We sell tote-handling kits to small warehouses and to the integrators who fit them out, and they keep asking for a carrier robot. It should drive under a standing tote, lift it, take it to a picking station and set it down there. The totes are 600 x 400 mm and weigh up to 40 kg full. They stand with their undersides 300 mm above the floor, between legs 500 mm apart, and the highest station needs them at 450 mm. The robot has to turn on the spot, tote and all, in an 800 mm aisle. I'd like 2.5 m/s on the straight and a full lift within 10 seconds.

The sites are dry and indoors, with people fenced out while the robots run. Floors have mats up to 10 mm thick and ramps of 3°, and carry the printed floor codes we already sell for navigation. Our docks charge at 50.4 V through two contacts, 53 and 83 mm above the floor. If something stands in the way, the robot must stop in time and keep its tote. Staff do go in to clear faults, so they need an emergency stop within reach at either end. They'll also lean on things: the lift's front end, covers and buttons should take 250 N, and the lift's end should take it down, up and sideways.

Keep it under 85 kg so that two people with a trolley can deal with a dead one. We plan on 1,000 a year. The parts bill has to stay below $7,000, so watch how many expensive bought units go in, and don't tie up money in tooling where it doesn't earn its keep. Processes and suppliers are up to you.

## Design

I start with the space. The robot must pass between legs 500 mm apart and under a tote at 300 mm, then push that tote to at least 450 mm. A centred 600 x 400 tote sweeps a 721 mm circle by itself, so the robot should turn about its own middle. With the drive axle 100 mm from one end of a 640 mm body, the far end alone would sweep more than 1,080 mm. Two driven wheels at mid-length, turned opposite ways, solve it. Four castors near the ends carry what the drive wheels don't.

**Keeping the drive wheels on the floor**

Rigid wheels between four castors fail on the first mat. The castors touch the floor 241 mm ahead of the axle and 275 mm behind it, so a 10 mm mat under the front pair lifts the axle by 10 × 275/516 = 5.3 mm. The foot of a 3° ramp lifts it by 6.7 mm. Each wheel therefore hangs on a steel rocker with about 8 mm of travel either way.

The rocker pivots 155 mm ahead of the axle and 56 mm above the floor. A spring presses its tail 100 mm behind the axle. At about 4.5 N/mm and 32.5 mm of compression it gives 146 N, or 146 × 255/155 = 240 N at the tyre. The hanging weight brings that to about 290 N. Braking lifts the tyre a little, since the pivot stands above the floor: at a friction of 0.6 it keeps 290/(1 + 0.6 × 56/155) = 238 N.

A 1.27 Nm servo through an 8:1 planetary gearbox gives about 9.5 Nm. On a 150 mm wheel, two of them push with 253 N. The laden robot weighs 115 kg, and a 3° ramp takes 59 N of that push. At 3,000 rpm the wheel turns at 375 rpm, which is 2.9 m/s.

The two wheel motors lie in line and end 6.5 mm either side of the centreline. They drop below the deck when a wheel droops, so the base has a trough 6 mm deep. A flat steel leaf joins the rockers and resists one wheel moving alone.

**Lifting from 265 to 460 mm**

Vertical screws would fit under the tote: there is room for 150 mm of stroke and a nut. But each rail needs a post near either end, which means four screws, nuts and bearing sets. One scissor in the middle would stand where the motors, battery and electronics must go. I put a scissor on each side, each with one screw, and leave the middle free.

The links measure 400 mm between end pins. With 300 mm links, a rail at 450 mm would rest on supports only 150 mm apart; 400 mm links give 304 mm. The rail tops run from 264.5 to 460 mm while the sliders move 98 mm.

The lowest position sets the force. Tote, rails and half the links' weight come to about 480 N. There the slider moves 1 mm for 393/74.5 = 5.3 mm of lift, so the two screws need 2.5 kN together. A trapezoidal 16 x 4 screw at 35 % efficiency would ask 2,530 × 0.004/(2π × 0.35 × 3) = 1.5 Nm of the motor, above its rating. A 16 x 5 ball screw behind a 3:1 belt gives 4 kN at rated torque.

One belt drives both screws. Two lift motors would cost another servo and drive, and the tote would tilt if one stopped. The cost aim decides this, and it also makes all three servos and drives the same type. The price is that ball screws run back: the motor's brake holds the load through the belt, and a broken belt lets the lift run down. A lift that holds without its belt is therefore missed: each screw needs its own spring-applied brake, which closes at every stop, and a turn sensor that closes it when the belt fails. The brake, its supply and the longer screw end that carries it have to be worked out, and so have new places for converter and computer, since only 22 mm is free behind the middle bulkhead. With someone's 250 N on one rail besides its half of the 480 N, each brake must hold over (240 + 250) × 5.3 × 0.005/2π = 2.1 Nm.

Screw and link lie 54.5 mm apart sideways, so 1.27 kN twists each slider with 69 Nm. Two carriages 62 mm apart on a profile rail take that as 1.1 kN each, against 11.4 kN rated. Rubber-faced collars stop the nuts. The rear ones are 58 mm long and end the lift at 460 mm. At the upper stop and peak torque, 4 kN from each nut acts at 162 mm on the middle bulkhead, whose foot is at 39 mm. A tie bar at 131 mm takes 4 × 123/92 = 5.3 kN to the front bulkhead.

**Plates instead of castings**

At 1,000 a year a cast frame would need tooling and still need machining. I use laser-cut plate and mill only the faces that matter. The 15 mm S355 base has shallow lands milled in one plane for beams, stands and bulkheads, with dowels to place them. Its weakest section is the 9 mm left under the trough. If the castors carried all 1,128 N, the moment would be 1,128 × 0.516/4 = 146 Nm; over 266 mm of width that is about 40 MPa.

Bulkheads are 6061, links S355. The rails are 304, with lugs and roller tracks welded on. Pins are hardened and ground 42CrMo4 in dry bushes. The sliders are milled, since they join nut, carriages and link at three heights. Brackets and the battery tray are cut and bent.

The skin does earn its tools: two PC-ABS mouldings with 3 mm walls meet over the wheels. Both draw lengthwise with 1° of draft on the sides, with slides for foot and top opening. Motors, gearboxes, screws, guides, castors, battery, drives, computer and sensors are bought.

**Power, stops and cables**

The battery is a 50.4 V, 12 Ah pack. A power board fuses three drives and a 24 V converter. The main board carries the two-channel stop circuit. A camera reads the floor codes through a slot that runs back under the wheel motors, and a laser scanner looks out of the nose. Stop buttons sit at the front right and rear left.

No cable runs on links or rails. Wheel motor cables hang in slack bows because the rockers move. The charging lead arches over the tail outside the shell, in braid and with a clip. It is exposed there, but the pack keeps that port dead until the robot docks.

**Building and reaching it**

Beams and stands go on first. Each drive unit slides in from the side and is pinned. The front bulkhead follows with its motor, then castors, drives, screws and middle bulkhead. The nuts are tightened to the sliders only when both ends of each screw lie in bearings, through key holes in the middle bulkhead. Belt, scissors, trays, shells and covers follow. The power guard lifts off after two screws, for the fuses.

**Check against the brief**

- Between legs 500 mm apart: met, about 447 mm over the safety edge.
- Under a tote at 300 mm, up to 450 mm: met, 265 and 460 mm.
- 800 mm aisle: met. The robot sweeps 699 mm at the charging block's corners, the centred tote 721 mm.
- 40 kg: met by the lift drive, 2.5 kN needed and 4 kN rated, but missed if its belt breaks. With both drive wheels at full droop the castors carry about 1,128 − 2 × 190 = 748 N. If only two of them bear, the front one takes 748 × 275/516 = 399 N, against 490 N.
- 2.5 m/s: met down to about 41 V at the battery, with 2.9 m/s at the motors' rated 48 V.
- Lift in 10 s: met, 5.6 s at 17.5 mm/s. The motor could do 83 mm/s, but the tote would then start at over 430 mm/s.
- Mats and ramps: wheel travel met, 5.3 and 6.7 mm of 8, for mats longer than the 516 mm between the castors; on a shorter one a wheel would have to rise the full 10 mm. There the rocker meets its bump sleeve and the body rises by the last 2 mm, which only takes load off the castors. In a gap between two mats, shorter than those 516 mm, the wheels would have to drop 10 mm but stop at about 8 and hang free: missed, so the stop sleeves must be shorter and the trough deeper. Creeping onto a 10 mm edge is to be tested: the laden front castors carry about 292 N and need 292 × 20/15 = 389 N of push, above the motors' rated 253 N. Their peak of 2 × 28/0.075 = 747 N covers it. Driving forward presses each tyre down with 290/(1 − 0.6 × 56/155) = 370 N, for 2 × 370 × 0.6 = 444 N of grip; in reverse it is only 2 × 238 × 0.6 = 286 N, so backing onto such an edge laden is missed: it needs larger castors, unless the buyer can route laden robots over edges nose first. Empty, it can still back over one to a dock: the castors then carry 736 − 2 × 290 = 156 N, and the rear pair needs 156 × 275/516 × 20/15 = 111 N of push. The drive wheels themselves need a friction of √(75² − 65²)/65 = 0.58 to climb the edge, hardly less than the 0.6 assumed, so the test must include them. A mat's edge struck at full speed is to be tested; I estimate 2.1 kN on the polyurethane bump sleeve, which meets the rocker only on a narrow rim round the rod's hole. That makes 2,100/47 = 45 MPa, too much for polyurethane, so a steel washer must spread it.
- Docks: met, contacts centred at 53 and 83 mm, 50.4 V pack.
- Floor codes: to be tested.
- Stopping with the tote aboard: to be tested. At 1.5 m/s² it takes 2.9 m from full speed, inside the scanner's 4 m. In reverse it is missed: scanner and safety edge are both at the front, so the tail needs a sensor too. Only friction holds the tote, 1.5/9.81 = 0.15, but 0.25 when the safety edge closes the brakes and the tyres give 2 × 238 × 0.6/115 = 2.5 m/s². Unless the bare rails prove to grip that well, they need pads or lips. The scanner is an obstacle sensor and doesn't protect people, so the fence is part of the design.
- Emergency stops at both ends: met without a tote, missed under a lowered one. It reaches over the buttons and leaves about 55 mm above them. A palm can't strike them through that gap, so both must move to the upright end faces, sunk behind the safety edge and the charging contacts. Left proud, their 23 mm heads would meet an obstacle 15 mm before the edge does, and a dock could press the rear one. The niches have to be worked out: at the front only 39 mm of face lies between the laser's slot and the shoulder for a 31 mm head, and a button sunk by 15 mm ends 25 mm in front of a screw pulley, where its wires must turn. The circuit is to be tested.
- 250 N on the lift's end: down and up met for the rail. Raised, it acts 177 mm beyond the roller, and 44 Nm on a 65 x 10 section is 41 MPa. Sideways is to be tested, since the links are weakest that way; first their feet and pins must be worked out for the 250 × 472/295 = 400 N at the roller. Covers and buttons are to be tested, after sums for the inner cover's 1.5 mm sheet and the buttons' 3 mm shell walls.
- 85 kg: not shown. 75 kg is a budget; pieces, cables and both screw brakes have yet to be added up.
- $7,000: not costed; the parts bill must be priced before release, screw brakes included. The single lift motor, common servos and plate frame serve it.

One more trade-off: the castors stand only 200 mm apart across the robot. Laden they carry 548 N, so beyond 548 × 0.1 = 55 Nm sideways the body leans on its sprung wheels. A 250 N push at full height is 250 × 0.46 = 115 Nm. It will lean. Upright, 736 × 0.198 = 146 Nm would keep even the empty robot from tipping, but the lean takes some of that. A wheel stands 98 mm outside the castors and rises 8 mm to its bump sleeve, which makes 4.7°. The centre of gravity, about 125 mm up, then lies 10 mm nearer that wheel and leaves 736 × 0.188 = 138 Nm. The far rail has risen by 24 mm, so the push makes 250 × 0.484 = 121 Nm. With a lift to 500 mm it would make 131 Nm, too near the limit where people lean, so the lift ends at 460 mm. That does without ballast, but tyres and bump sleeves give a little more, so tipping is to be tested.

The model below doesn't yet have the screw brakes, the sunk stop buttons, the tail sensor, the shorter stop sleeves and deeper trough, or the washers for the bump sleeves. All of these hold up its release, and so do larger castors if laden robots must back over mat edges.

design.py (build123d, millimetres) builds the pieces and their assembly, and ends with product, the parts list, where each made piece names the folder of its shop programs. Its other words: bodies: what moves as one, the first standing still; joins: how the copies of a body hold; joints: a tree, each at 0 in the pose drawn; stops: copies that meet at the end of a range; loops: pins that close a linkage; couples: gears, screws, belts and cables; rolls: how it runs on the floor; springs: their two ends; order: each copy with the way it comes from, and how far; show: about six seconds of the product at work; along: threaded on before the wire is fixed; carries: the load of its use; yearly: how many are made in a year; spec: the ratings, loads, sizes and flows of such a product; drives: what moves each axis; tools: tool points with their payload; harnesses: wires and cables with their ends, holds and runs, cut to length. Part 1 of 4:

FILE: design.py
"""Tote-carrying warehouse robot: two sprung drive wheels, four castors, and two scissor lifts on belt-coupled ball screws.
X points forward, Y to the left, Z up from the floor between the wheels. Of each pair, the first copy is the right one."""
import functools
import math

from build123d import *


def sin(degrees):
    return math.sin(math.radians(degrees))


def cos(degrees):
    return math.cos(math.radians(degrees))


def tan(degrees):
    return math.tan(math.radians(degrees))


SIDES = (-1, 1)
FRONT, REAR, UP, DOWN = (1, 0, 0), (-1, 0, 0), (0, 0, 1), (0, 0, -1)
ABOVE, BELOW = (Align.CENTER, Align.CENTER, Align.MIN), (Align.CENTER, Align.CENTER, Align.MAX)
PITCH = {3: 0.5, 4: 0.7, 5: 0.8, 6: 1, 8: 1.25, 10: 1}  # ISO 261: coarse, and M10 fine
CLEAR = {3: 3.4, 4: 4.5, 5: 5.5, 6: 6.6, 8: 9}  # ISO 273 medium
CLINCH = {4: (5.4, 7.9), 5: (6.4, 8.7)}  # self-clinching nuts: hole in the sheet, and body
LEAD_IN = 0.5
EDGE_BREAK = 0.3  # the chamfer that the machines give cut edges which a hand meets

# ---- Shells
HALF_LENGTH, HALF_WIDTH = 320, 220
CORNER_ANGLE, CORNER_REACH = 34, 333  # the cut corners: their normal, and its length from the middle
SIDE_CORNER_R, NOSE_CORNER_R = 25, 60
SHOULDER_Z, RIM_Z = 178, 193
RIM_INSET = (11, 28, 62)  # run of the sloping top at the side, corner and nose
OPENING_INSET = (16, 27, 58)
TAIL_OPENING_X = 205
WALL, SEAM = 3, 2
DRAFT = 1  # sides and rim taper toward the noses
LAP_W, LAP_T, LAP_L, LAP_PLAY, LAPS_UP = 6, 1.5, 8, 0.15, (5, 13)  # the tabs that lock the halves together, and their places up the rim's slope
RIBS_Z, RIB_X, RIB_Y, RIB_T = (64, 90, 146, 170), (212, 272), 189, (0.9, 2)  # gussets between sides and corners, thinner toward the seam
ARCH_R, ARCH_Z = 92, 77
RECESS_X, RECESS_Z, RECESS_H, RECESS_FLARE = 267, 118, 34, 4
WINDOW_W, WINDOW_X = 58, 311
HATCH_Y, HATCH_Z, HATCH_W, HATCH_H = -140, 70, 44, 18
PANEL_HOLE = 16.2  # IEC 60947-5-1, 16 mm buttons
STOP_X, STOP_Y, STOP_TRAVEL = 292, -106, 3
BUTTON_Y, BUTTON_Z, BUTTON_DEPTH = 53, 158, 24
SHELL_SCREW_X, SHELL_SCREW_Z = (97, 204), 48
NOSE_SCREW_Y, NOSE_SCREW_Z = 24, 73
EDGE_Z, EDGE_H, EDGE_T, EDGE_LEAD_Y, EDGE_LEAD_D = 43, 14, 8, -62, 11

# ---- Frame
BASE_Z, BASE_T = 25, 15
DECK = BASE_Z + BASE_T
WELL_X, WELL_Y = 82, 153  # a drooping rocker passes the well's inner edge with all the play of its bush
DRAIN_D, DRAIN_HOLES, BASE_THREAD = 7, (360, 340), 10.5
LAND_DEPTH, LAND_MARGIN, LAND_R = 1, 3, 7  # beams, stands and bulkheads stand on lands that are milled in one plane
LAND_Z = DECK - LAND_DEPTH
TROUGH_X, TROUGH_END_X, TROUGH_END_Y, TROUGH_DEPTH = 19, 34, 108, 6  # room for the wheel motors and their flanges to drop
PLATE_T = 15
DOWEL_D, DOWEL_L, DOWEL_DEPTH, DOWEL_SLOT_L = 6, 20, 11, 8
FRAME_SINK_D, FRAME_SINK, TIE_DEPTH, TRAY_THREAD = 11, 6.5, 18, 11
GUIDE_Y, GUIDE_Z, GUIDE_W, GUIDE_END, GUIDE_PITCH, GUIDE_THREAD = 147, 118, 15, 225, 60, 8
BEAM_X, BEAM_T, BEAM_SHOULDER = (36, 200), 20, 3  # the guide rail bears on the shoulder
BEAM_OUTER = GUIDE_Y + GUIDE_W / 2
BEAM_Y, BEAM_MID = BEAM_OUTER - BEAM_T, BEAM_OUTER - BEAM_T / 2
BEAM_SCREWS_X, BEAM_DOWELS_X, BEAM_WINDOW_AT, BEAM_WINDOW = (48, 118, 188), (70, 172), (94, 79), (88, 30)
BULKHEAD_X, BULKHEAD_T, BULKHEAD_TOP = 194, 20, 140
# The bulkhead's ears butt on the beams' ends. Two M8 a side, at 20 kN each, keep that joint shut up to twice the lift's peak thrust
EAR_Y, EAR_TOP, EAR_REBATE, BULKHEAD_TIES_Z = (BEAM_Y - 1, 158), GUIDE_Z - 1, BEAM_X[1] - BULKHEAD_X, (70, 100)
BULKHEAD_SCREWS_Y, BULKHEAD_DOWELS_Y = (-120, -50, 50, 120), (-85, 85)
HORN = 22  # metal round the axis of a ball screw
MIDDLE_X, MIDDLE_SCREWS_Y, MIDDLE_DOWELS_Y = -54, (-116, -90, 90, 116), (-103, 103)
# Under each ball screw a bar ties the middle bulkhead to the front one. It takes 5 kN when the lift runs onto its upper stop at peak thrust
TIE_BAR_W, TIE_BAR_Z, TIE_BAR_L, TIE_BAR_THREAD = 16, 131, BULKHEAD_X - MIDDLE_X - PLATE_T, 23
GUIDE_L, GUIDE_HOLES_X = GUIDE_END - MIDDLE_X, [MIDDLE_X + PLATE_T / 2 + k * GUIDE_PITCH for k in range(5)]
GUIDE_SCREWS_X = GUIDE_HOLES_X[:1] + GUIDE_HOLES_X[2:]  # a guide rail bridges its wheel's gearbox, where one hole stays empty
STAND_X, STAND_SCREWS_X, STAND_DOWELS_X = (-228, -116), (-216, -172, -128), (-195, -150)
BATTEN_W, BATTEN_H, BATTEN_END, BATTEN_PITCH = 12, 16, 8, 70
BRACKET_T, BRACKET_R = 3, 3
NOSE_W, NOSE_FOOT, NOSE_H = 62, 67, 42

# ---- Running gear
WHEEL_R, HUB_R, WHEEL_W, WHEEL_Y = 75, 60, 40, 178
DISH_R, DISH_FLOOR_R, DISH_DEPTH = 55, 46, 8
POCKET_R, POCKET_DEPTH = 50, 18
OUTPUT_D, OUTPUT_PILOT, WHEEL_PCD, WHEEL_SINK_D, WHEEL_SINK = 40, 3, 26, 9.5, 5
GEAR_RATIO, GEARBOX_L, GEARBOX_FLANGE = 8, 30, 10
MOTOR_W, MOTOR_L, MOTOR_PILOT, MOTOR_PCD, MOTOR_FLANGE = 60, 119, 50, 70, 8  # 60 mm servo flange
MOTOR_SHAFT, MOTOR_SHAFT_L, MOTOR_LEADS, GLAND_H = 14, 30, (60, 99), 6
# A wheel rises or drops 8, and presses with 290 N. The low, far pivot keeps 240 N of that while it brakes
ROCKER_T, ROCKER_Y, ROCKER_HALF, ROCKER_PIVOT_X, ROCKER_PIVOT_Z, ROCKER_BOSS = 19, BEAM_OUTER + 1, 31, 155, 56, 14
SPRING_X, SPRING_Y, TAIL_Z = -100, ROCKER_Y + ROCKER_T / 2, (62, 80)
ROD_D, ROD_L, ROD_HOLE, SEAT_T = 10, 100, 14, 2.5
ROD_HOLE_BACK = 0.6  # the hole lies behind the rod's axis, since the rocker's tail swings forward as it rises
SPRING_D, SPRING_WIRE, SPRING_COILS, SPRING_FREE = 22, 2.5, 12, 90
SPRING_L = DECK + ROD_L - SEAT_T - TAIL_Z[1]
SLEEVE_BORE, SLEEVE_D, SLEEVE_L, BUMP_D, BUMP_L = 9.6, 20, 8, 16, 44  # the bump sleeve, of 60 Shore D, stops the gearbox short of the guide rail
# The anti-roll bar is a flat leaf. Its plane runs through the rockers' pivots, so that it bends only the easy way
BAR_ARM, BAR_TILT, BAR_W, BAR_H, BAR_NOTCH, BAR_WASHER_T = 222, 8, 15, 3, 2, 3
OUTPUT_L = WHEEL_Y + POCKET_DEPTH + OUTPUT_PILOT - ROCKER_Y
CASTOR_X, CASTOR_Y, CASTOR_WELL = 258, 100, 92
CASTOR_D, CASTOR_W, CASTOR_H, CASTOR_TRAIL, CASTOR_HOLES, CASTOR_PLATE_T = 50, 20, 70, 17, 48, 2.5
BRIDGE_W, BRIDGE_SPAN, BRIDGE_L, BRIDGE_HOLES = 62, 84, 132, (36, 115)

# ---- Scissors
LINK_L, LINK_T, LINK_ANGLE = 400, 15, 31
LINK_R = (15, 21, 13)  # half width at foot, crossing and head
PIVOT_X, PIVOT_Z = -200, 165
INNER_Y = 152
OUTER_Y = INNER_Y + LINK_T + 1
STAND_Y = OUTER_Y + LINK_T + 1
SLIDER_X, HEAD_Z = PIVOT_X + LINK_L * cos(LINK_ANGLE), PIVOT_Z + LINK_L * sin(LINK_ANGLE)
CROSS_X, CROSS_Z = (PIVOT_X + SLIDER_X) / 2, (PIVOT_Z + HEAD_Z) / 2
RAISED_X, LOWERED_X = 95, 193  # the rail tops end at 460, where a push of 250 N doesn't tip the robot
PIN_D, STUD_D, CLEVIS_PIN_D, PIN_HEAD_D, PIN_HEAD_T = 16, 12, 12, 24, 3
PIN_PLAY, END_PLAY, PIN_THREAD, PIN_CENTRE = 0.04, 0.4, 12, 8  # links and rockers are faced to thickness; the end play takes up bushes and welded lugs
PIN_KEY, PIN_KEY_DEPTH, PIN_PILOT_DEPTH = 6.1, 5, 7  # the socket for a 6 mm hexagon key (ISO 2936), which holds a pin while its screw is turned
CHEEK_T, CLEVIS_GAP = 8, LINK_T + 2 + 2 * END_PLAY
CLEVIS_Y, CLEVIS_W = INNER_Y + LINK_T / 2, CLEVIS_GAP + 2 * CHEEK_T
CLIP_GROOVE_D, CLIP_GROOVE_W = 11.5, 1.1  # DIN 471, 12 x 1
RAIL_X, RAIL_Y, RAIL_W, RAIL_T, RAIL_RISE = (-222, 292), 162.5, 65, 10, 15
RAIL_NOSE_R, RAIL_CORNER_R, RAIL_SLOT_Y, RAIL_SLOT_H = 32, 5, 8, 6
RAIL_SLOT_D, RAIL_SLOT_DEPTH = 16, 4.5  # the round floor of the slot in the nose
RAIL_EYE_AT, RAIL_EYE_D = (-25, -12), 18
LUG_W, LUG_R = 38, 11
ROLLER_D, ROLLER_W, ROLLER_STUD, ROLLER_PLAY = 22, 12, 10, 0.5  # track roller 22 x 12, stud M10x1
ROLLER_FLANGE_D, ROLLER_FLANGE_T = 28, 3  # the flange keeps the track against the link
TRACK_L, TRACK_H, OVERRUN = 135, 33, 2  # the slot runs on further than the stop buffers give

# ---- Lift drive
SCREW_Y, SCREW_Z = 105, 162
SCREW_D, SCREW_LEAD, SCREW_L, SCREW_END_L = 16, 5, 238, 32  # ball screw 1605
NUT_D, NUT_L, NUT_FLANGE_D, NUT_FLANGE_T, NUT_PCD = 28, 50, 48, 10, 38  # DIN 69051 form B
NUT_X, HOUSING_L, HOUSING_HALF = -63, 30, 21  # from the slider's pin
NUT_BORE, NUT_SEAT = NUT_D + 0.5, NUT_FLANGE_D + 1  # the nut is lined up on its screw before it is tightened
CARRIAGE_H, CARRIAGE_W, CARRIAGE_HOLES = 24, 34, 26  # profile rail size 15, low carriage
CARRIAGES_X, CARRIAGE_THREAD, CARRIAGE_SINK_D = (-67, -5), 5, 8.5  # two carriages take the couple of 70 Nm between nut and link
SLIDER_Z, SLIDER_H, SLIDER_FLOOR, SLIDER_NOSE = GUIDE_Z + CARRIAGE_H, 40, 6, 20
FORK_R = 16
FIXED_BEARING, FLOATING_BEARING = (12, 28, 16), (10, 26, 8)  # a pair of 7001, and a 6000
RETAINER_W, RETAINER_T, RETAINER_HOLES, RETAINER_BORE = 42, 5, 30, 22
BUFFER_D, BUFFER_BORE, BUFFER_L = 28, 18, 3  # 90 Shore A: it gives 0.5 under the tote and 1.3 at peak thrust
COLLAR_L, UPPER_COLLAR_L, COLLAR_SPIGOT = 16, 58, 2.5  # the upper collars, on the middle bulkhead, end the lift
BELT_PITCH, BELT_W, BELT_LAND, BELT_BACK, BELT_TOOTH = 5, 15, 0.57, 1.17, 2.06  # HTD 5M
BIG_TEETH, SMALL_TEETH, PULLEY_W = 60, 20, 20
BELT_X = BULKHEAD_X + SCREW_END_L + PULLEY_W / 2
LIFT_MOTOR_X, LIFT_MOTOR_Z = BULKHEAD_X + BULKHEAD_T, 77
IDLER_Y, IDLER_Z, IDLER_D = 38, 126, 32
MOTOR_PLATE_T, MOTOR_PLATE_SLOTS, MOTOR_PLATE_BORE, SLOT_WASHER_T = 6, (90, 36), MOTOR_PILOT + 0.4, 1.6
JACK_X, JACK_L, JACK_THREAD = LIFT_MOTOR_X - 5, 30, 14  # the jack screw sets the belt's tension and keeps the motor from creeping up
PULLEY_RECESS = (30, 62, 2)  # the ring in a screw pulley's face: its diameters and depth
PULLEY_HOLES, PULLEY_HOLE_D = 6, 10

# ---- Electrics
BATTERY_X, BATTERY_Y, BATTERY_TOP = (-190, 48), (-13, 61), 223
BATTERY_MID, BATTERY_EAR, BATTERY_HOLES_Y = (sum(BATTERY_X) / 2, sum(BATTERY_Y) / 2), 14, (0, 25)
BATTERY_L, BATTERY_W = BATTERY_X[1] - BATTERY_X[0], BATTERY_Y[1] - BATTERY_Y[0]
TRAY_Z, TRAY_X, TRAY_HALF, TRAY_SCREW_Y, TRAY_FOOT = 119, (-220, 64), 78, 70, 26
TRAY_WINDOW_AT, TRAY_WINDOW = (-132, 30), (90, 60)  # for the hand that plugs the left drive
CATCH_W, CATCH_H, CATCH_DROP, CATCH_X = 14, 9, 17, 12
BATTERY_Z = TRAY_Z + BRACKET_T
CHARGE_LEAD_Y, CHARGE_LEAD_Z, CHARGE_LEAD_D, CHARGE_LEAD_TILT = 46, 206, 13, 10  # the lead rises from the battery and arches clear of the tail
CHARGE_SOCKET_D, CHARGE_SOCKET_L, CHARGE_SOCKET_NECK, CHARGE_PLUG_D, CHARGE_PLUG_L = 23, 10, 3, 28, 64  # M23x1 power connector
BOARD_X, BOARD_SIZE, BOARD_HOLES, BOARD_T, STANDOFF_H = 122, (94, 124), (84, 114), 1.6, 6
BOARD_Z = BULKHEAD_TOP + BRACKET_T + STANDOFF_H
BOARD_TRAY_SCREWS_Y, TONGUE_X = (-62, 62), 252
PILLAR_H, STANDOFF_STUD = 35, 6
LID_L, LID_W, LID_T, LID_SKIRT = 100, 132, 1.5, 30
LID_Z = BOARD_Z + BOARD_T + PILLAR_H
VENT_W, VENT_H, VENT_PITCH, VENTS, VENTS_X = 3, 14, 7, 4, -26
FASCIA_H, FASCIA_GAP, FASCIA_SCREWS_Y, SKIRT_SCREW_X = 22, 0.3, (32, 58), 140  # the cover's front, above the plugs
ANGLE_LEG, ANGLE_W, ANGLE_T = 40, 14, 2  # the angles that these screws go into
FASCIA_X, FASCIA_Z = BOARD_X + LID_L / 2 + FASCIA_GAP, LID_Z + LID_T - FASCIA_H / 2
POWER_AT, POWER_SIZE, POWER_HOLES = (-25, -40), (110, 48), (100, 38)  # beside the battery, where its fuses are pulled from above
GUARD_Y, GUARD_POST = (-76, -15), 55  # keeps dirt and the right screw's grease off the power board, and lifts off after two screws
POWER_Z = BATTERY_Z + STANDOFF_H
GUARD_Z = POWER_Z + BOARD_T + GUARD_POST
RESISTOR_AT, RESISTOR_SIZE, RESISTOR_HOLES = (160, 108), (50, 16, 16), (40, 22)
DRIVES_AT, DRIVE_SIZE = ((-170, -56), (-170, 56), (80, 88)), (32, 88, 70)  # right wheel, left wheel, lift
DRIVE_SOCKETS_Z, DRIVE_FEET, CHOPPER_SOCKET = (13, 28, 44, 59), ((-38, -32), (-38, 32)), (1, 28, 13)
CONVERTER_AT, CONVERTER_SIZE = (-122, -120), (92, 32, 128)
COMPUTER_AT, COMPUTER_SIZE = (-122, 125), (92, 42, 100)
CONTACTOR_AT, CONTACTOR_D, CONTACTOR_H, CONTACTOR_FEET, POLE_X = (84, -78), 40, 50, 54, 9  # its screws are reached beside the board tray
CAMERA_X, CAMERA_D, CAMERA_FEET, CAMERA_LEGS, CAMERA_SOCKET = 64, 34, 60, 24, (12, 0, 57)
CAMERA_SLOT_X, CAMERA_SLOT_W = (12, 84), 40  # the lens looks back under the wheel motors, to 25 behind the turning centre
LASER_X, LASER_W, LASER_H, LASER_HOLES, LASER_BODY_H, LASER_GRIP = 280, 60, 86, 46, 50, 29  # the body under the head
LIMIT_W, LIMIT_T, LIMIT_ENDS, LIMIT_HOLES, LIMIT_SINK = 10, 6, (-5, 22), (9, 17), 2  # from the sensing face
FLAG_X, FLAG_W, FLAG_T, FLAG_GAP, FLAG_DROP = -13, 10, 1.5, 1.5, 50  # from the right slider's pin
FLAG_Y = BEAM_Y - LIMIT_T - FLAG_GAP
LIMIT_X, LIMIT_Z = (RAISED_X + FLAG_X + 3, LOWERED_X + FLAG_X - 3), 104  # each is covered for the last 8 of the travel only
CHARGER_SIZE, CHARGER_Z = (24, 124, 46), 68
CHARGER_GLAND_W, CHARGER_GLAND_H, CHARGER_GLAND_OUT = 25, 27, 13  # cable gland M20 x 1.5, and its axis from the tail
P_CLIP_D, P_CLIP_W, P_CLIP_T, P_CLIP_BEND = 13, 12, 0.8, 1.5  # rubber-lined P-clip, DIN 3016-1: its bore and its band
P_CLIP_HOLE, P_CLIP_SCREW_X, P_CLIP_END, P_CLIP_GAP = 5.3, 14, 20, 0.2  # its legs, from the lead's axis
LINER_T, LINER_W, LINER_LIP, LINER_RUN, LINER_ARC = 1.5, 14.4, 0.8, 6, 290  # its rubber
P_CLIP_AXIS, P_CLIP_LEGS = P_CLIP_D / 2 + LINER_T + P_CLIP_T, 2 * P_CLIP_T + P_CLIP_GAP
P_CLIP_Z, P_CLIP_SPACER_L = 156, 10  # the spacer brings the screw's head out beside the loop, so that a driver clears clip and lead
INSERT_D, INSERT_L = 6, 6  # heat-set insert M5
TAIL_BOSS_D, TAIL_BOSS_H, TAIL_RIB_T, TAIL_RIB_L = 13, CHARGER_GLAND_OUT - P_CLIP_AXIS, 2, 18  # boss and rib carry the clip in line with the gland
FOOT_T, UNIT_SOCKET_X = 4, 28
# Cable tie anchors: the place on their face, and the way from the tie to the screw in degrees
ANCHOR_H, ANCHOR_FOOT, ANCHOR_SCREW = 5, 2.5, 9
ANCHORS_AT = {
    "Right guide beam": {"limits": (147, 84, 0)},
    "Battery tray": {"supply 1": (20, -70, 180), "supply 2": (-70, -70, 0), "signal 1": (14, 70, 180), "signal 2": (-80, 70, 0), "signal 3": (-194, 70, 0)},
    "Board tray": {"panel": (240, -6, 180), "laser tie": (240, 6, 180), "sensors": (190, -63, 90)},
    "under Battery tray": {"left supply": (-120, -11, 270), "right control": (-138, -11, 270), "lift supply": (41, 0, 90), "middle": (54, -5, 90)},
}
# The main board's sockets: the units on each, and their nets in the order of the pins
BUS = ["+24V", "GND", "CANH", "CANL"]
CONTROL = BUS + ["STO1", "STO2"]
LEAD_SOCKETS = {"J6": {"contactor": ["STO2", "GND"]}, "J7": {"raised": ["+24VS", "GND", "RAISED"]}, "J8": {"lowered": ["+24VS", "GND", "LOWERED"]}}  # JST XA, one for each unit's own lead
SOCKETS = {
    "J1": {"converter": ["+24V_IN", "+24V_IN", "GND", "GND"], "precharge": ["STO1", "GND"]},
    "J2": {"right drive": CONTROL, "left drive": CONTROL, "computer": BUS, "battery": ["ON"] + BUS[1:], "rear stop": ["STOP_A1", "STOP_A2", "STOP_B1", "STOP_B2"]},
    "J3": {"lift drive": BUS + ["LIFT_STO1", "LIFT_STO2"], "camera": ["+24VS", "GND", "RS485_A", "RS485_B"]},
    "J4": {"front stop": ["+24VS", "STOP_A1", "+24VS", "STOP_B1"], "reset": ["+24VS", "RESET", "+24VS", "LAMP"], "power": ["ON", "GND", "+24VS", "GND"], "edge": ["EDGE", "GND"]},
    "J5": {"laser": ["+24VS", "GND", "FIELD_A", "FIELD_B", "WARN", "READY", "ZONE1", "ZONE2"]},
    **LEAD_SOCKETS,
}
SOCKETS_AT = {"J1": (-1, -44), "J2": (-1, 22), "J3": (-1, -23), "J4": (1, -8), "J5": (1, 16), "J6": (1, -25.5), "J7": (1, -35.5), "J8": (1, -47)}  # rear or front edge, and y
SOCKET_INSET = 10.4
# The power board's outlets: net, fuse and steady current in amps
OUTLETS = {"J3": ("CONVERTER", 5, 1.5), "J4": ("LIFT", 15, 6), "J5": ("LEFT", 15, 8), "J6": ("RIGHT", 15, 8)}


# ---- Features and places that many pieces share
def at(x, y, z, out=UP, along=None):
    """A place whose z points along out."""
    return Plane((x, y, z), x_dir=along or ((0, 1, 0) if out[0] else FRONT), z_dir=out).location


def outward(side):
    return (0, side, 0)


def grid(dx, dy, x=0, y=0):
    return [(x + i * dx / 2, y + j * dy / 2) for i in SIDES for j in SIDES]


def ring(pcd, start=45):
    return [(pcd / 2 * cos(start + 90 * k), pcd / 2 * sin(start + 90 * k)) for k in range(4)]


def holes(places, d, depth, lead_in=0):
    with Locations(*places):
        Cylinder(d / 2, depth, align=BELOW, mode=Mode.SUBTRACT)
        if lead_in:
            Cone(d / 2, d / 2 + lead_in, lead_in, align=BELOW, mode=Mode.SUBTRACT)


def blind_threads(places, d, depth):
    holes(places, d, depth)
    holes(places, d - PITCH[d], depth + 3 * PITCH[d])


def dowel_holes(places, depth):
    holes(places, DOWEL_D, depth)
    holes(places, DOWEL_D - 0.2, depth + 2)


def seats(points, d, thickness):
    """Reamed holes through a plate, with a lead-in at both faces."""
    holes([at(x, y, thickness) for x, y in points], d, thickness, LEAD_IN)
    holes([at(x, y, 0, DOWN) for x, y in points], d, thickness, LEAD_IN)


def outline(points):
    """A polygon of (x, y) or (x, y, corner radius)."""
    if sum(a[0] * b[1] - a[1] * b[0] for a, b in zip(points, points[1:] + points[:1])) < 0:
        points = points[::-1]
    with BuildSketch() as shape:
        Polygon(*[p[:2] for p in points], align=None)
        for x, y, radius in (p for p in points if len(p) == 3):
            fillet(shape.vertices().sort_by_distance((x, y, 0))[0], radius)
    return shape.sketch


def both_halves(points):
    return points + [(-p[0], *p[1:]) for p in points[::-1]]


def turned(profile):
    """A solid of revolution about z, from (radius, z)."""
    with BuildPart() as piece:
        with BuildSketch(Plane.XZ):
            add(outline(profile))
        revolve(axis=Axis.Z)
    return piece.part


def tube(bore, d, length):
    return turned([(bore / 2, 0), (d / 2, 0), (d / 2, length), (bore / 2, length)])


def bent(path, thickness, radius, width):
    """Sheet folded along a path of (x, z) with square corners; the metal lies to the left of the path."""
    ways = [(Vector(*b) - Vector(*a)).normalized() for a, b in zip(path, path[1:])]
    lefts = [Vector(-w.Y, w.X) * thickness for w in ways]
    near, far = [path[0]], [tuple(Vector(*path[0]) + lefts[0])[:2]]
    for k, corner in enumerate(path[1:-1]):
        turns_left = ways[k].cross(ways[k + 1]).Z > 0
        near.append((*corner, radius + thickness * turns_left))
        far.append((*tuple(Vector(*corner) + lefts[k] + lefts[k + 1])[:2], radius + thickness * (not turns_left)))
    with BuildPart() as sheet:
        with BuildSketch(Plane.XZ):
            add(outline(near + [path[-1], tuple(Vector(*path[-1]) + lefts[-1])[:2]] + far[::-1]))
        extrude(amount=width / 2, both=True)
    return sheet.part


def upright(side, y, thickness, x=0, z=0, angle=0):
    """The place of a plate that stands lengthwise, y or more from the middle."""
    return at(x, side * y + thickness * (side > 0), z, outward(-1)) * Rot(0, 0, angle)


def plan(place):
    return place.position.X, place.position.Y


ENDS = (Location(), Rot(0, 0, 180))
CASTORS = grid(2 * CASTOR_X, 2 * CASTOR_Y)
CASTOR_SCREWS = [p for x, y in CASTORS for p in grid(CASTOR_HOLES, CASTOR_HOLES, x, y)]
BATTEN_X, BATTEN_SPAN = sum(SHELL_SCREW_X) / 2, SHELL_SCREW_X[1] - SHELL_SCREW_X[0]
BATTEN_Y = HALF_WIDTH - WALL - BATTEN_W / 2 - BATTEN_X * tan(DRAFT)
BATTENS = [end * Pos(BATTEN_X, s * BATTEN_Y, DECK) * Rot(0, 0, 90 - s * (90 + DRAFT)) for end in ENDS for s in SIDES]
SHELL_SCREWS = [b * at(k * BATTEN_SPAN / 2, BATTEN_W / 2 + WALL, SHELL_SCREW_Z - DECK, outward(1)) for b in BATTENS for k in SIDES]
NOSE_SLOPE = math.degrees(math.atan((RIM_Z - SHOULDER_Z) / RIM_INSET[2]))
STOP_PLACE = Pos(STOP_X, STOP_Y, SHOULDER_Z + (HALF_LENGTH - STOP_X) * tan(NOSE_SLOPE)) * Rot(0, NOSE_SLOPE, 0)
TAIL_BOSS = at(HALF_LENGTH + TAIL_BOSS_H, P_CLIP_SCREW_X - CHARGE_LEAD_Y, P_CLIP_Z, FRONT)

# The base plate's hole patterns
FRAME_SCREWS = [(x, s * y) for xs, y in ((BEAM_SCREWS_X, BEAM_MID), (STAND_SCREWS_X, STAND_Y + PLATE_T / 2)) for s in SIDES for x in xs]
FRAME_SCREWS += [(BULKHEAD_X + BULKHEAD_T / 2, y) for y in BULKHEAD_SCREWS_Y] + [(MIDDLE_X + PLATE_T / 2, y) for y in MIDDLE_SCREWS_Y]
FRAME_DOWELS = [(x, s * y) for xs, y in ((BEAM_DOWELS_X, BEAM_MID), (STAND_DOWELS_X, STAND_Y + PLATE_T / 2)) for s in SIDES for x in xs]
FRAME_DOWELS += [(BULKHEAD_X + BULKHEAD_T / 2, y) for y in BULKHEAD_DOWELS_Y] + [(MIDDLE_X + PLATE_T / 2, y) for y in MIDDLE_DOWELS_Y]
BRIDGE_SCREWS = [p for x, y in CASTORS for p in grid(*BRIDGE_HOLES, x, y)]
BATTEN_SCREWS = [plan(b * Pos(k * BATTEN_PITCH / 2, 0)) for b in BATTENS for k in SIDES]
TRAY_FEET = [(TRAY_X[0] - TRAY_FOOT + 8, s * 16) for s in SIDES]
NOSE_FEET = [grid(LASER_HOLES, LASER_HOLES, s * LASER_X) for s in (1, -1)]
UNIT_FEET = [(x + u, y + v) for x, y in DRIVES_AT for u, v in DRIVE_FEET]
CASE_FEET = [(x + s * (size[0] / 2 + 6), y) for (x, y), size in ((CONVERTER_AT, CONVERTER_SIZE), (COMPUTER_AT, COMPUTER_SIZE)) for s in SIDES]
UNIT_FEET += [(CONTACTOR_AT[0] + s * CONTACTOR_FEET / 2, CONTACTOR_AT[1]) for s in SIDES] + [(CAMERA_X, s * CAMERA_FEET / 2) for s in SIDES]
POWER_FEET = grid(*POWER_HOLES, *POWER_AT)
GUARD_FEET = POWER_FEET[1::2]
RESISTOR_FEET = grid(*RESISTOR_HOLES, *RESISTOR_AT)[::3]
ROD_FEET = [(SPRING_X, s * SPRING_Y) for s in SIDES]
BATTERY_FEET = [(BATTERY_MID[0] + s * (BATTERY_L + BATTERY_EAR) / 2, BATTERY_MID[1] + s * y) for s in SIDES for y in BATTERY_HOLES_Y]
ANCHOR_FACES = {"Right guide beam": (Plane.XZ.offset(BEAM_Y), DOWN), "Battery tray": (Plane.XY.offset(BATTERY_Z), UP), "Board tray": (Plane.XY.offset(BULKHEAD_TOP + BRACKET_T), UP),
                "under Battery tray": (Plane.XY.offset(TRAY_Z), DOWN)}
ANCHORS = {name: plane.location * at(x, y, 0, out, (cos(way), sin(way), 0)) for on, (plane, out) in ANCHOR_FACES.items() for name, (x, y, way) in ANCHORS_AT[on].items()}
ANCHOR_FEET = {on: [(x + ANCHOR_SCREW * cos(way), y + ANCHOR_SCREW * sin(way)) for x, y, way in anchors.values()] for on, anchors in ANCHORS_AT.items()}
BATTERY_TRAY_THREADS = POWER_FEET + ANCHOR_FEET["Battery tray"] + ANCHOR_FEET["under Battery tray"]
BOARD_TRAY_THREADS = ANCHOR_FEET["Board tray"]
BASE_THREADS = {3: RESISTOR_FEET, 4: NOSE_FEET[0] + NOSE_FEET[1] + UNIT_FEET + CASE_FEET, 5: BRIDGE_SCREWS + BATTEN_SCREWS + TRAY_FEET}


# ---- Shells
def half_plan(side=0, corner=0, nose=0, shrink=0):
    """The corners of the body's front half, set in by so much at its side, corner and nose."""
    reach, y0, x1 = CORNER_REACH - corner, HALF_WIDTH - side, HALF_LENGTH - nose
    x = (reach - y0 * sin(CORNER_ANGLE)) / (cos(CORNER_ANGLE) - tan(DRAFT) * sin(CORNER_ANGLE))
    left = [(0, y0), (x, y0 - x * tan(DRAFT), SIDE_CORNER_R - shrink), (x1, (reach - x1 * cos(CORNER_ANGLE)) / sin(CORNER_ANGLE), NOSE_CORNER_R - shrink)]
    return [(p[0], -p[1], *p[2:]) for p in left] + left[::-1]


def sloping_top(wall):
    """The height at which the slope starts, and its insets at the rim, so far inside the skin."""
    rise = RIM_Z - SHOULDER_Z
    return SHOULDER_Z - wall / cos(NOSE_SLOPE) + wall * tan(NOSE_SLOPE), [run + wall * (math.hypot(run, rise) - run) / rise for run in RIM_INSET]


@functools.cache
def shell_body(wall, front):
    """A shell's outer form, or with a wall the room inside it. Both draw along x."""
    shoulder, rim = sloping_top(wall)
    with BuildPart() as body:
        for z, insets in ((DECK - wall, [wall] * 3), (shoulder, [wall] * 3), (RIM_Z - wall, rim)):
            with BuildSketch(Plane.XY.offset(z)):
                add(outline(half_plan(*insets, wall)))
        loft(ruled=True)
        split(bisect_by=Plane((0, 0, RIM_Z - wall - 0.2), z_dir=(sin(DRAFT), 0, cos(DRAFT))), keep=Keep.BOTTOM)
        fillet([e for e in body.edges() if abs(e.center().Z - shoulder) < 0.01 and e.center().X > 1], 5 - wall)
        if front:
            back, half, run = RECESS_X - wall, RECESS_H / 2 + wall, HALF_LENGTH
            with BuildSketch(Plane.XZ):
                add(outline([(back, RECESS_Z + half, 2 + wall), (back, RECESS_Z - half, 2 + wall), (back + run, RECESS_Z - half - run * tan(RECESS_FLARE)), (back + run, RECESS_Z + half + run * tan(RECESS_FLARE))]))
            extrude(amount=2 * HALF_WIDTH, both=True, mode=Mode.SUBTRACT)
            fillet(body.edges(Select.NEW), 4 - wall)
    return body.part


@functools.cache
def shell_outside(front):
    with BuildPart() as form:
        add(shell_body(0, front))
        split(bisect_by=Plane.YZ.offset(SEAM / 2))
        if front:  # the sunk field for the type plate
            with BuildPart(mode=Mode.SUBTRACT):
                with BuildSketch(Plane.YZ.offset(RECESS_X)):
                    with Locations((HATCH_Y, HATCH_Z)):
                        RectangleRounded(HATCH_W, HATCH_H, 2)
                extrude(amount=HALF_LENGTH)
                with BuildSketch(Plane.XY.offset(DECK)):
                    add(outline(half_plan(1, 1, 1, 1)))
                extrude(amount=SHOULDER_Z, mode=Mode.SUBTRACT)
        else:  # the seat of the charging lead's clip: a boss under its screw and a rib under its loop
            with BuildSketch(Plane(TAIL_BOSS).offset(-TAIL_BOSS_H)):
                Circle(TAIL_BOSS_D / 2)
                Rectangle(TAIL_RIB_L, TAIL_RIB_T, align=(Align.MAX, Align.CENTER))
            extrude(amount=TAIL_BOSS_H, taper=DRAFT)
            fillet(form.edges(Select.LAST).group_by(Axis.X)[0], WALL / 3)
    return form.part


def laps(up, length, play=0):
    """A tapered block on each side of the seam, in the inner half of the rim's slope."""
    shoulder, rim = sloping_top(WALL)
    with BuildPart() as blocks:
        for s in SIDES:
            slope = Vector(0, s * (WALL - rim[0]), RIM_Z - WALL - shoulder).normalized()
            with BuildSketch(Plane(Vector(SEAM / 2, s * (HALF_WIDTH - WALL), shoulder) + slope * up, x_dir=slope * -s, z_dir=FRONT)):
                with Locations((0, LAP_T + play)):
                    Rectangle(LAP_W + 2 * play, 2 * LAP_T if play else LAP_T, align=(Align.CENTER, Align.MAX))
            extrude(amount=length, taper=DRAFT / 2)
    return blocks.part


def shell_tabs(front):
    """Each half's tabs lie in rebates of the other, so that neither can step in or out at the seam."""
    return laps(LAPS_UP[front], -SEAM - LAP_L)


def shell_ribs():
    with BuildPart() as ribs:
        with BuildSketch(Plane.XZ):
            with Locations(*[(0, z) for z in RIBS_Z]):
                add(outline([(x, s * t / 2) for s in SIDES for x, t in list(zip(RIB_X, RIB_T))[::s]]))
        extrude(amount=HALF_WIDTH, both=True)
        with BuildSketch():
            add(outline([(x, s * y) for s in SIDES for x, y in list(zip(RIB_X, (HALF_WIDTH - 2 * WALL, RIB_Y)))[::s]]))
        extrude(amount=RIM_Z, mode=Mode.SUBTRACT)
    return ribs.part


def top_opening(front):
    y = HALF_WIDTH - OPENING_INSET[0]
    narrow = y - TAIL_OPENING_X * tan(DRAFT)
    return outline(half_plan(*OPENING_INSET) if front else [(0, -y), (TAIL_OPENING_X, -narrow, 14), (TAIL_OPENING_X, narrow, 14), (0, y)])


@functools.cache
def shell_inside(front):
    """All that is hollow in a shell: the room with its ribs and rebates, the top opening, the wheel arches and the holes in the nose."""
    with BuildPart() as room:
        add(shell_body(WALL, front))
        add(shell_ribs(), mode=Mode.SUBTRACT)
        add(laps(LAPS_UP[not front], LAP_L + 1, LAP_PLAY))
        with BuildSketch(Plane.XY.offset(SHOULDER_Z)):
            add(top_opening(front))
        extrude(amount=20)
        with Locations(at(0, 0, ARCH_Z, outward(1))):
            Cylinder(ARCH_R, 2 * HALF_WIDTH + 10)
        ports = [(s * NOSE_SCREW_Y, NOSE_SCREW_Z, CLEAR[4]) for s in SIDES]
        if front:
            ports += [(s * BUTTON_Y, BUTTON_Z, PANEL_HOLE) for s in SIDES] + [(EDGE_LEAD_Y, EDGE_Z + EDGE_H / 2, EDGE_LEAD_D)]
            with BuildSketch(Plane.XY.offset(RECESS_Z - RECESS_H)):  # the laser stands up through the recess's floor
                add(outline([(RECESS_X - 10, -WINDOW_W / 2 - 1), (WINDOW_X, -WINDOW_W / 2, 22), (WINDOW_X, WINDOW_W / 2, 22), (RECESS_X - 10, WINDOW_W / 2 + 1)]))
            extrude(amount=1.5 * RECESS_H - 2.5)
        else:
            with Locations(TAIL_BOSS):
                Cylinder(INSERT_D / 2, TAIL_BOSS_H + 2 * WALL, align=BELOW)
        for y, z, d in ports:
            with Locations(at(HALF_LENGTH, y, z, FRONT)):
                Cylinder(d / 2, 4 * WALL)
    return room.part


def shell(front):
    with BuildPart() as cover:
        add(shell_outside(front))
        add(shell_inside(front), mode=Mode.SUBTRACT)
        add(shell_tabs(front))
        holes([STOP_PLACE * Pos(0, 0, 1)], PANEL_HOLE, WALL + 2)
        holes([p * Pos(0, 0, 1) for p in SHELL_SCREWS[:4]], CLEAR[4], WALL + 2)
    return cover.part


def make_front_shell():
    return shell(True)


def make_rear_shell():
    return shell(False)


def make_safety_edge():
    with BuildPart() as edge:
        with BuildSketch():
            add(outline(half_plan(-EDGE_T, -EDGE_T, -EDGE_T, -EDGE_T)))
        extrude(amount=EDGE_H)
        fillet([e for e in edge.edges().filter_by(Plane.XY) if e.center().X > 1], 5)
        with BuildSketch():
            add(outline(half_plan()))
        extrude(amount=EDGE_H, mode=Mode.SUBTRACT)
        split(bisect_by=Plane.YZ.offset(half_plan()[1][0] - 5))
    return edge.part


# ---- Frame
TROUGH_QUARTER = [(TROUGH_X, TROUGH_END_Y, 1), (TROUGH_END_X, TROUGH_END_Y, 7), (TROUGH_END_X, WELL_Y + 8, 7)]
TROUGH = both_halves([(x, -y, r) for x, y, r in TROUGH_QUARTER[::-1]] + TROUGH_QUARTER)


def lands():
    """Under the front bulkhead, and on each side under beam and stand, and from the middle bulkhead's foot back under converter or computer."""
    case_x, case_y = COMPUTER_AT[0] - COMPUTER_SIZE[0] / 2 - 12, COMPUTER_AT[1] + COMPUTER_SIZE[1] / 2
    left = [(BEAM_X, (BEAM_Y, BEAM_OUTER)), (STAND_X, (STAND_Y, STAND_Y + PLATE_T)), ((case_x, MIDDLE_X + PLATE_T), (TRAY_HALF, case_y))]
    fields = [((BULKHEAD_X, BULKHEAD_X + BULKHEAD_T), (-EAR_Y[1], EAR_Y[1]))] + left + [(xs, (-y1, -y0)) for xs, (y0, y1) in left]
    return [outline([(xs[i > 0] + i * LAND_MARGIN, ys[j > 0] + j * LAND_MARGIN, LAND_R) for i, j in ((-1, -1), (1, -1), (1, 1), (-1, 1))]) for xs, ys in fields]


def make_base_plate():
    corner, nose = half_plan()[-2], half_plan()[-3]
    quarter = [nose, corner, (WELL_X, HALF_WIDTH - WELL_X * tan(DRAFT), 2), (WELL_X, WELL_Y, 8)]
    with BuildPart() as base:
        with BuildSketch():
            add(outline(both_halves([(x, -y, r) for x, y, r in quarter[::-1]] + quarter)))
            with Locations(*CASTORS):
                Circle(CASTOR_WELL / 2, mode=Mode.SUBTRACT)
            with GridLocations(*DRAIN_HOLES, 2, 2):
                Circle(DRAIN_D / 2, mode=Mode.SUBTRACT)
            with Locations((sum(CAMERA_SLOT_X) / 2, 0)):
                RectangleRounded(CAMERA_SLOT_X[1] - CAMERA_SLOT_X[0], CAMERA_SLOT_W, 6, mode=Mode.SUBTRACT)
        extrude(amount=BASE_T)
        with BuildSketch(Plane.XY.offset(BASE_T)):
            add(outline(TROUGH))
        extrude(amount=-TROUGH_DEPTH, mode=Mode.SUBTRACT)
        with BuildSketch(Plane.XY.offset(BASE_T)):
            add(lands())
        extrude(amount=-LAND_DEPTH, mode=Mode.SUBTRACT)
        for d, points in BASE_THREADS.items():
            blind_threads([at(x, y, BASE_T) for x, y in points], d, BASE_THREAD)
        holes([at(x, y, BASE_T) for x, y in ROD_FEET], 8, BASE_T)
        dowel_holes([at(x, y, BASE_T - LAND_DEPTH) for x, y in FRAME_DOWELS], DOWEL_L / 2)
        with Locations(*[at(x, y, 0, DOWN) for x, y in FRAME_SCREWS]):
            CounterBoreHole(CLEAR[6] / 2, FRAME_SINK_D / 2, FRAME_SINK, BASE_T)
    return base.part


def dowel_slot():
    with BuildSketch() as slot:
        SlotOverall(DOWEL_SLOT_L, DOWEL_D)
    return slot.sketch


def foot_holes(screws, dowels, thickness):
    """The first dowel, next to the pivot, places the piece by a round hole. The second only turns it, in a slot that points at the first."""
    blind_threads([at(x, LAND_Z, thickness / 2, (0, -1, 0)) for x in screws], 6, 14)
    if dowels:
        hole, slot = [at(x, LAND_Z, thickness / 2, (0, -1, 0)) for x in dowels]
        dowel_holes([hole], DOWEL_DEPTH)
        extrude(slot * dowel_slot(), amount=DOWEL_DEPTH, dir=(0, 1, 0), mode=Mode.SUBTRACT)


def dowel_grooves(dowels, thickness):
    """Grooves across a bulkhead's foot: it slides on along the screws, and the base plate's dowels centre it on the guide rails."""
    with Locations(*[(y, LAND_Z) for y in dowels]):
        Box(DOWEL_D, 2 * DOWEL_DEPTH, thickness, align=ABOVE, mode=Mode.SUBTRACT)


def guide_beam(side):
    seat = BEAM_T / 2 - side * (GUIDE_Y - BEAM_MID)
    with BuildPart() as beam:
        with BuildSketch():
            add(outline([(BEAM_X[0], LAND_Z), (BEAM_X[1], LAND_Z), (BEAM_X[1], GUIDE_Z + BEAM_SHOULDER), (BEAM_X[0], GUIDE_Z + BEAM_SHOULDER)]))
            with Locations(BEAM_WINDOW_AT):
                SlotOverall(*BEAM_WINDOW, mode=Mode.SUBTRACT)
        extrude(amount=BEAM_T)
        with Locations((sum(BEAM_X) / 2, GUIDE_Z + BEAM_SHOULDER, seat)):
            Box(GUIDE_L, 2 * BEAM_SHOULDER, GUIDE_W, mode=Mode.SUBTRACT)
        seats([(ROCKER_PIVOT_X, ROCKER_PIVOT_Z)], STUD_D, BEAM_T)
        blind_threads([at(BEAM_X[1], z, BEAM_T / 2, FRONT) for z in BULKHEAD_TIES_Z], 8, TIE_DEPTH)
        foot_holes(BEAM_SCREWS_X, BEAM_DOWELS_X[::-1], BEAM_T)
        blind_threads([at(x, GUIDE_Z, seat, (0, 1, 0)) for x in GUIDE_SCREWS_X[1:]], 4, GUIDE_THREAD)
        if side < 0:
            blind_threads([at(x - way * u, LIMIT_Z, 0, DOWN) for x, way in zip(LIMIT_X, SIDES) for u in LIMIT_HOLES], 3, 7)
            blind_threads([at(x, z, 0, DOWN) for x, z in ANCHOR_FEET["Right guide beam"]], 3, 7)
    return beam.part


def make_right_guide_beam():
    return guide_beam(-1)


def make_left_guide_beam():
    return guide_beam(1)


def make_pivot_stand():
    with BuildPart() as stand:
        with BuildSketch():
            add(outline([(STAND_X[0], LAND_Z), (STAND_X[1], LAND_Z), (STAND_X[1], DECK + 24, 10), (PIVOT_X + 10, PIVOT_Z + 15, 14), (PIVOT_X - 15, PIVOT_Z + 15, 14), (STAND_X[0], DECK + 24, 10)]))
            add(outline([(STAND_X[0] + 20, DECK + 26, 8), (STAND_X[1] - 24, DECK + 26, 8), (PIVOT_X, PIVOT_Z - 10, 8)]), mode=Mode.SUBTRACT)
        extrude(amount=PLATE_T)
        seats([(PIVOT_X, PIVOT_Z)], STUD_D, PLATE_T)
        foot_holes(STAND_SCREWS_X, STAND_DOWELS_X, PLATE_T)
    return stand.part


def horn(saddle):
    """The part of a bulkhead's outline that rises round a ball screw."""
    return [(SCREW_Y + HORN, SCREW_Z + HORN, 4), (SCREW_Y - HORN, SCREW_Z + HORN, 4), (SCREW_Y - HORN, saddle, 4)]

def make_front_bulkhead():
    roof = LIFT_MOTOR_Z + MOTOR_W / 2 + 6
    notch = [(10, BULKHEAD_TOP - JACK_THREAD, 4), (10, roof, 4), (MOTOR_W / 2 + 2, roof, 4), (MOTOR_W / 2 + 2, LAND_Z)]
    with BuildPart() as bulkhead:
        with BuildSketch():
            add(outline(both_halves(notch + [(EAR_Y[1], LAND_Z), (EAR_Y[1], EAR_TOP, 2), (SCREW_Y + HORN, EAR_TOP, 4)] + horn(BULKHEAD_TOP))))
        extrude(amount=BULKHEAD_T)
        with Locations(*[(s * EAR_Y[1], EAR_TOP / 2) for s in SIDES]):
            Box(2 * (EAR_Y[1] - EAR_Y[0]), 2 * EAR_TOP, EAR_REBATE, align=ABOVE, mode=Mode.SUBTRACT)
        holes([at(s * BEAM_MID, z, BULKHEAD_T) for s in SIDES for z in BULKHEAD_TIES_Z], CLEAR[8], BULKHEAD_T)
        holes([at(s * SCREW_Y, TIE_BAR_Z, BULKHEAD_T) for s in SIDES], CLEAR[8], BULKHEAD_T)
        holes([at(0, BULKHEAD_TOP, JACK_X - BULKHEAD_X, (0, 1, 0))], 5, JACK_THREAD)
        bearings = [at(s * SCREW_Y, SCREW_Z, 0, DOWN) for s in SIDES]
        holes(bearings, FIXED_BEARING[1], FIXED_BEARING[2], LEAD_IN)
        holes(bearings, FIXED_BEARING[1] - 4, BULKHEAD_T)
        blind_threads([at(y, z, 0, DOWN) for s in SIDES for y, z in grid(RETAINER_HOLES, RETAINER_HOLES, s * SCREW_Y, SCREW_Z)], 4, 11)
        holes([at(s * IDLER_Y, IDLER_Z, 0, DOWN) for s in SIDES], 8, BULKHEAD_T)
        holes([at(y, z, 0, DOWN) for y, z in grid(*MOTOR_PLATE_SLOTS, 0, LIFT_MOTOR_Z)], 6, BULKHEAD_T)
        foot_holes(BULKHEAD_SCREWS_Y, (), BULKHEAD_T)
        dowel_grooves(BULKHEAD_DOWELS_Y, BULKHEAD_T)
        blind_threads([at(y, BULKHEAD_TOP, BULKHEAD_T / 2, (0, 1, 0)) for y in BOARD_TRAY_SCREWS_Y], 5, TRAY_THREAD)
    return bulkhead.part


MIDDLE_THREADS = [(at(s * y, z, PLATE_T / 2, (0, 1, 0)), d, depth) for y, z, d, depth in ((TRAY_SCREW_Y, TRAY_Z, 5, TRAY_THREAD), (GUIDE_Y, GUIDE_Z, 4, GUIDE_THREAD)) for s in SIDES]
CORBEL = [(SCREW_Y + HORN, GUIDE_Z - 40, 8), (BEAM_OUTER - 1, GUIDE_Z - 14, 4), (BEAM_OUTER - 1, GUIDE_Z), (SCREW_Y + HORN, GUIDE_Z, 8)]  # seat of a guide rail's rear end


def make_middle_bulkhead():
    with BuildPart() as bulkhead:
        with BuildSketch():
            add(outline(both_halves([(TRAY_HALF, TRAY_Z - 22, 8), (TRAY_HALF, LAND_Z), (SCREW_Y + HORN, LAND_Z)] + CORBEL + horn(TRAY_Z))))
        extrude(amount=PLATE_T)
        bearings = [at(s * SCREW_Y, SCREW_Z, 0, DOWN) for s in SIDES]
        holes(bearings, FLOATING_BEARING[1], PLATE_T - 3, LEAD_IN)
        holes(bearings, RETAINER_BORE, PLATE_T)
        holes([b * Pos(x, y) for b in bearings for x, y in ring(NUT_PCD)], CLEAR[6], PLATE_T)  # for the key that tightens the ball nut's screws
        holes([at(s * SCREW_Y, TIE_BAR_Z, PLATE_T) for s in SIDES], CLEAR[8], PLATE_T)
        foot_holes(MIDDLE_SCREWS_Y, (), PLATE_T)
        dowel_grooves(MIDDLE_DOWELS_Y, PLATE_T)
        for place, d, depth in MIDDLE_THREADS:
            blind_threads([place], d, depth)
    return bulkhead.part


TIE_BAR_ENDS = [at(s * TIE_BAR_L / 2, 0, 0, (s, 0, 0)) for s in SIDES]


def make_tie_bar():
    with BuildPart() as bar:
        Box(TIE_BAR_L, TIE_BAR_W, TIE_BAR_W)
        blind_threads(TIE_BAR_ENDS, 8, TIE_BAR_THREAD)
    return bar.part


def make_shell_batten():
    with BuildPart() as batten:
        Box(BATTEN_SPAN + 2 * BATTEN_END, BATTEN_W, BATTEN_H, align=ABOVE)
        holes([at(k * BATTEN_PITCH / 2, 0, BATTEN_H) for k in SIDES], CLEAR[5], BATTEN_H)
        holes([at(k * BATTEN_SPAN / 2, BATTEN_W / 2, SHELL_SCREW_Z - DECK, outward(1)) for k in SIDES], 4, BATTEN_W)
    return batten.part


NOSE_PATH = [(HALF_LENGTH - WALL - NOSE_FOOT, DECK), (HALF_LENGTH - WALL, DECK), (HALF_LENGTH - WALL, DECK + NOSE_H)]
NOSE_NUTS = [at(HALF_LENGTH - WALL - BRACKET_T, s * NOSE_SCREW_Y, NOSE_SCREW_Z, REAR) for s in SIDES]


def make_nose_bracket():
    with BuildPart() as bracket:
        add(bent(NOSE_PATH, BRACKET_T, BRACKET_R, NOSE_W))
        holes([at(x, y, DECK + BRACKET_T) for x, y in NOSE_FEET[0]], CLEAR[4], BRACKET_T)
        holes(NOSE_NUTS, CLINCH[4][0], BRACKET_T)
    return bracket.part


# ---- Running gear
BRIDGE_PATH = both_halves([(-BRIDGE_L / 2, DECK), (-BRIDGE_SPAN / 2, DECK), (-BRIDGE_SPAN / 2, CASTOR_H)])


def make_castor_bridge():
    with BuildPart() as bridge:
        add(bent(BRIDGE_PATH, BRACKET_T, BRACKET_R, BRIDGE_W))
        fillet([e for e in bridge.edges().filter_by(Axis.Z) if abs(e.center().X) > BRIDGE_L / 2 - 1], 12)
        holes([at(y, x, DECK + BRACKET_T) for x, y in grid(*BRIDGE_HOLES)], CLEAR[5], BRACKET_T)
        holes([at(x, y, CASTOR_H + BRACKET_T) for x, y in grid(CASTOR_HOLES, CASTOR_HOLES)], CLEAR[5], BRACKET_T)
    return bridge.part


def make_castor_plate():
    with BuildPart() as plate:
        with BuildSketch():
            RectangleRounded(60, 60, 5)
        extrude(amount=-CASTOR_PLATE_T)
        holes([at(x, y, 0) for x, y in grid(CASTOR_HOLES, CASTOR_HOLES)], CLEAR[5], CASTOR_PLATE_T)
        add(turned([(0, -1), (15, -1), (18, -5.9), (4, -5.9), (4, -12.1), (6, -12.1), (4, -14), (0, -14)]))  # upper race and king pin
    return plate.part


def make_castor_fork():
    axle = CASTOR_D / 2 - CASTOR_H
    with BuildPart() as fork:
        with BuildSketch(Plane.XZ):
            add(outline([(-14, -10), (14, -10), (14, -16), (5 - CASTOR_TRAIL, axle - 8, 7), (-9 - CASTOR_TRAIL, axle - 8, 7)]))
        extrude(amount=CASTOR_W / 2 + 4.5, both=True)
        with Locations((0, 0, -12)):
            Box(2 * CASTOR_D, CASTOR_W + 5, CASTOR_H, align=BELOW, mode=Mode.SUBTRACT)
        add(turned([(0, -6), (18, -6), (20, -10), (20, -12), (0, -12)]))  # lower race
        holes([at(0, 0, 0)], 8.2, 12)
        with Locations(at(-CASTOR_TRAIL, 0, axle, outward(1))):
            Cylinder(3, CASTOR_W + 12)
    return fork.part


def make_castor_wheel():
    half = [(3.1, CASTOR_W / 2 + 2.3), (7, CASTOR_W / 2 + 2.3), (7, CASTOR_W / 2), (CASTOR_D / 2, CASTOR_W / 2, 3)]
    return turned(half + [(p[0], -p[1], *p[2:]) for p in half[::-1]])


BAR_PLACE = Pos(ROCKER_PIVOT_X, 0, ROCKER_PIVOT_Z) * Rot(0, BAR_TILT, 0) * Pos(-BAR_ARM, 0, -BAR_H / 2)
BAR_SEAT = Pos(BAR_PLACE.position.X, BAR_PLACE.position.Z - WHEEL_R, ROCKER_T / 2) * Rot(0, 0, -BAR_TILT) * at(0, 0, 0, (0, 1, 0))
ROD_PLACE = at(SPRING_X - ROD_HOLE_BACK, TAIL_Z[1] - WHEEL_R, ROCKER_T / 2, (0, 1, 0))


def rocker_outline():
    tail, nose, belly, back = SPRING_X - 14, ROCKER_PIVOT_X + ROCKER_BOSS, WHEEL_R - ROCKER_HALF, WHEEL_R + ROCKER_HALF
    front, rear = [(BAR_PLACE * Pos(u, 0, BAR_NOTCH)).position for u in (13, -13)]
    points = [(tail, TAIL_Z[0], 2), (-72, TAIL_Z[0], 10), (-36, belly, 10), (36, belly, 20), (WELL_X, belly + 4, 60), (nose, ROCKER_PIVOT_Z - ROCKER_BOSS - 1, 13), (nose, ROCKER_PIVOT_Z + ROCKER_BOSS - 2, 13),
              (36, back, 20), (-36, back, 20), (front.X, front.Z, 6), (rear.X, rear.Z, 3), (rear.X - 6, TAIL_Z[1], 4), (tail, TAIL_Z[1], 2)]
    return outline([(x, z - WHEEL_R, r) for x, z, r in points])


def make_rocker():
    with BuildPart() as rocker:
        extrude(rocker_outline(), amount=ROCKER_T)
        seats([(0, 0)], MOTOR_PILOT, ROCKER_T)
        seats([(ROCKER_PIVOT_X, ROCKER_PIVOT_Z - WHEEL_R)], PIN_D + 2, ROCKER_T)
        holes([at(x, y, ROCKER_T) for x, y in ring(MOTOR_PCD)], CLEAR[5], ROCKER_T)
        holes([ROD_PLACE], ROD_HOLE, TAIL_Z[1] - TAIL_Z[0])
        with Locations(BAR_SEAT):  # the notch that locates the anti-roll bar
            Box(BAR_W, ROCKER_T, BAR_H, align=ABOVE, mode=Mode.SUBTRACT)
        blind_threads([BAR_SEAT], 6, 12)
    return rocker.part


BAR_HOLES = [at(0, s * SPRING_Y, BAR_H) for s in SIDES]


def make_anti_roll_bar():
    with BuildPart() as bar:
        Box(BAR_W, 2 * (ROCKER_Y + ROCKER_T), BAR_H, align=ABOVE)
        holes(BAR_HOLES, CLEAR[6], BAR_H)
    return bar.part


HUB_INSIDE = [(POCKET_R + 1, 0), (POCKET_R, 1), (POCKET_R, POCKET_DEPTH), (OUTPUT_D / 2 + LEAD_IN, POCKET_DEPTH), (OUTPUT_D / 2, POCKET_DEPTH + LEAD_IN),
              (OUTPUT_D / 2, POCKET_DEPTH + OUTPUT_PILOT), (0, POCKET_DEPTH + OUTPUT_PILOT)]
HUB_DISH = [(DISH_R, WHEEL_W), (DISH_FLOOR_R, WHEEL_W - DISH_DEPTH), (0, WHEEL_W - DISH_DEPTH)]


def make_wheel_hub():
    with BuildPart() as hub:
        add(turned(HUB_INSIDE[::-1] + [(HUB_R, 0), (HUB_R, WHEEL_W)] + HUB_DISH))
        with Locations(*[at(x, y, WHEEL_W - DISH_DEPTH) for x, y in ring(WHEEL_PCD, 0)]):
            CounterBoreHole(CLEAR[5] / 2, WHEEL_SINK_D / 2, WHEEL_SINK, WHEEL_W)
    return hub.part


def make_tyre():
    return turned([(HUB_R, 0), (WHEEL_R, 1, 4), (WHEEL_R, WHEEL_W - 1, 4), (HUB_R, WHEEL_W)])


def make_spring():
    return tube(SPRING_D - 2 * SPRING_WIRE, SPRING_D, SPRING_L)


def make_stop_sleeve():
    return tube(SLEEVE_BORE, SLEEVE_D, SLEEVE_L)


def make_bump_sleeve():
    return tube(SLEEVE_BORE, BUMP_D, BUMP_L)
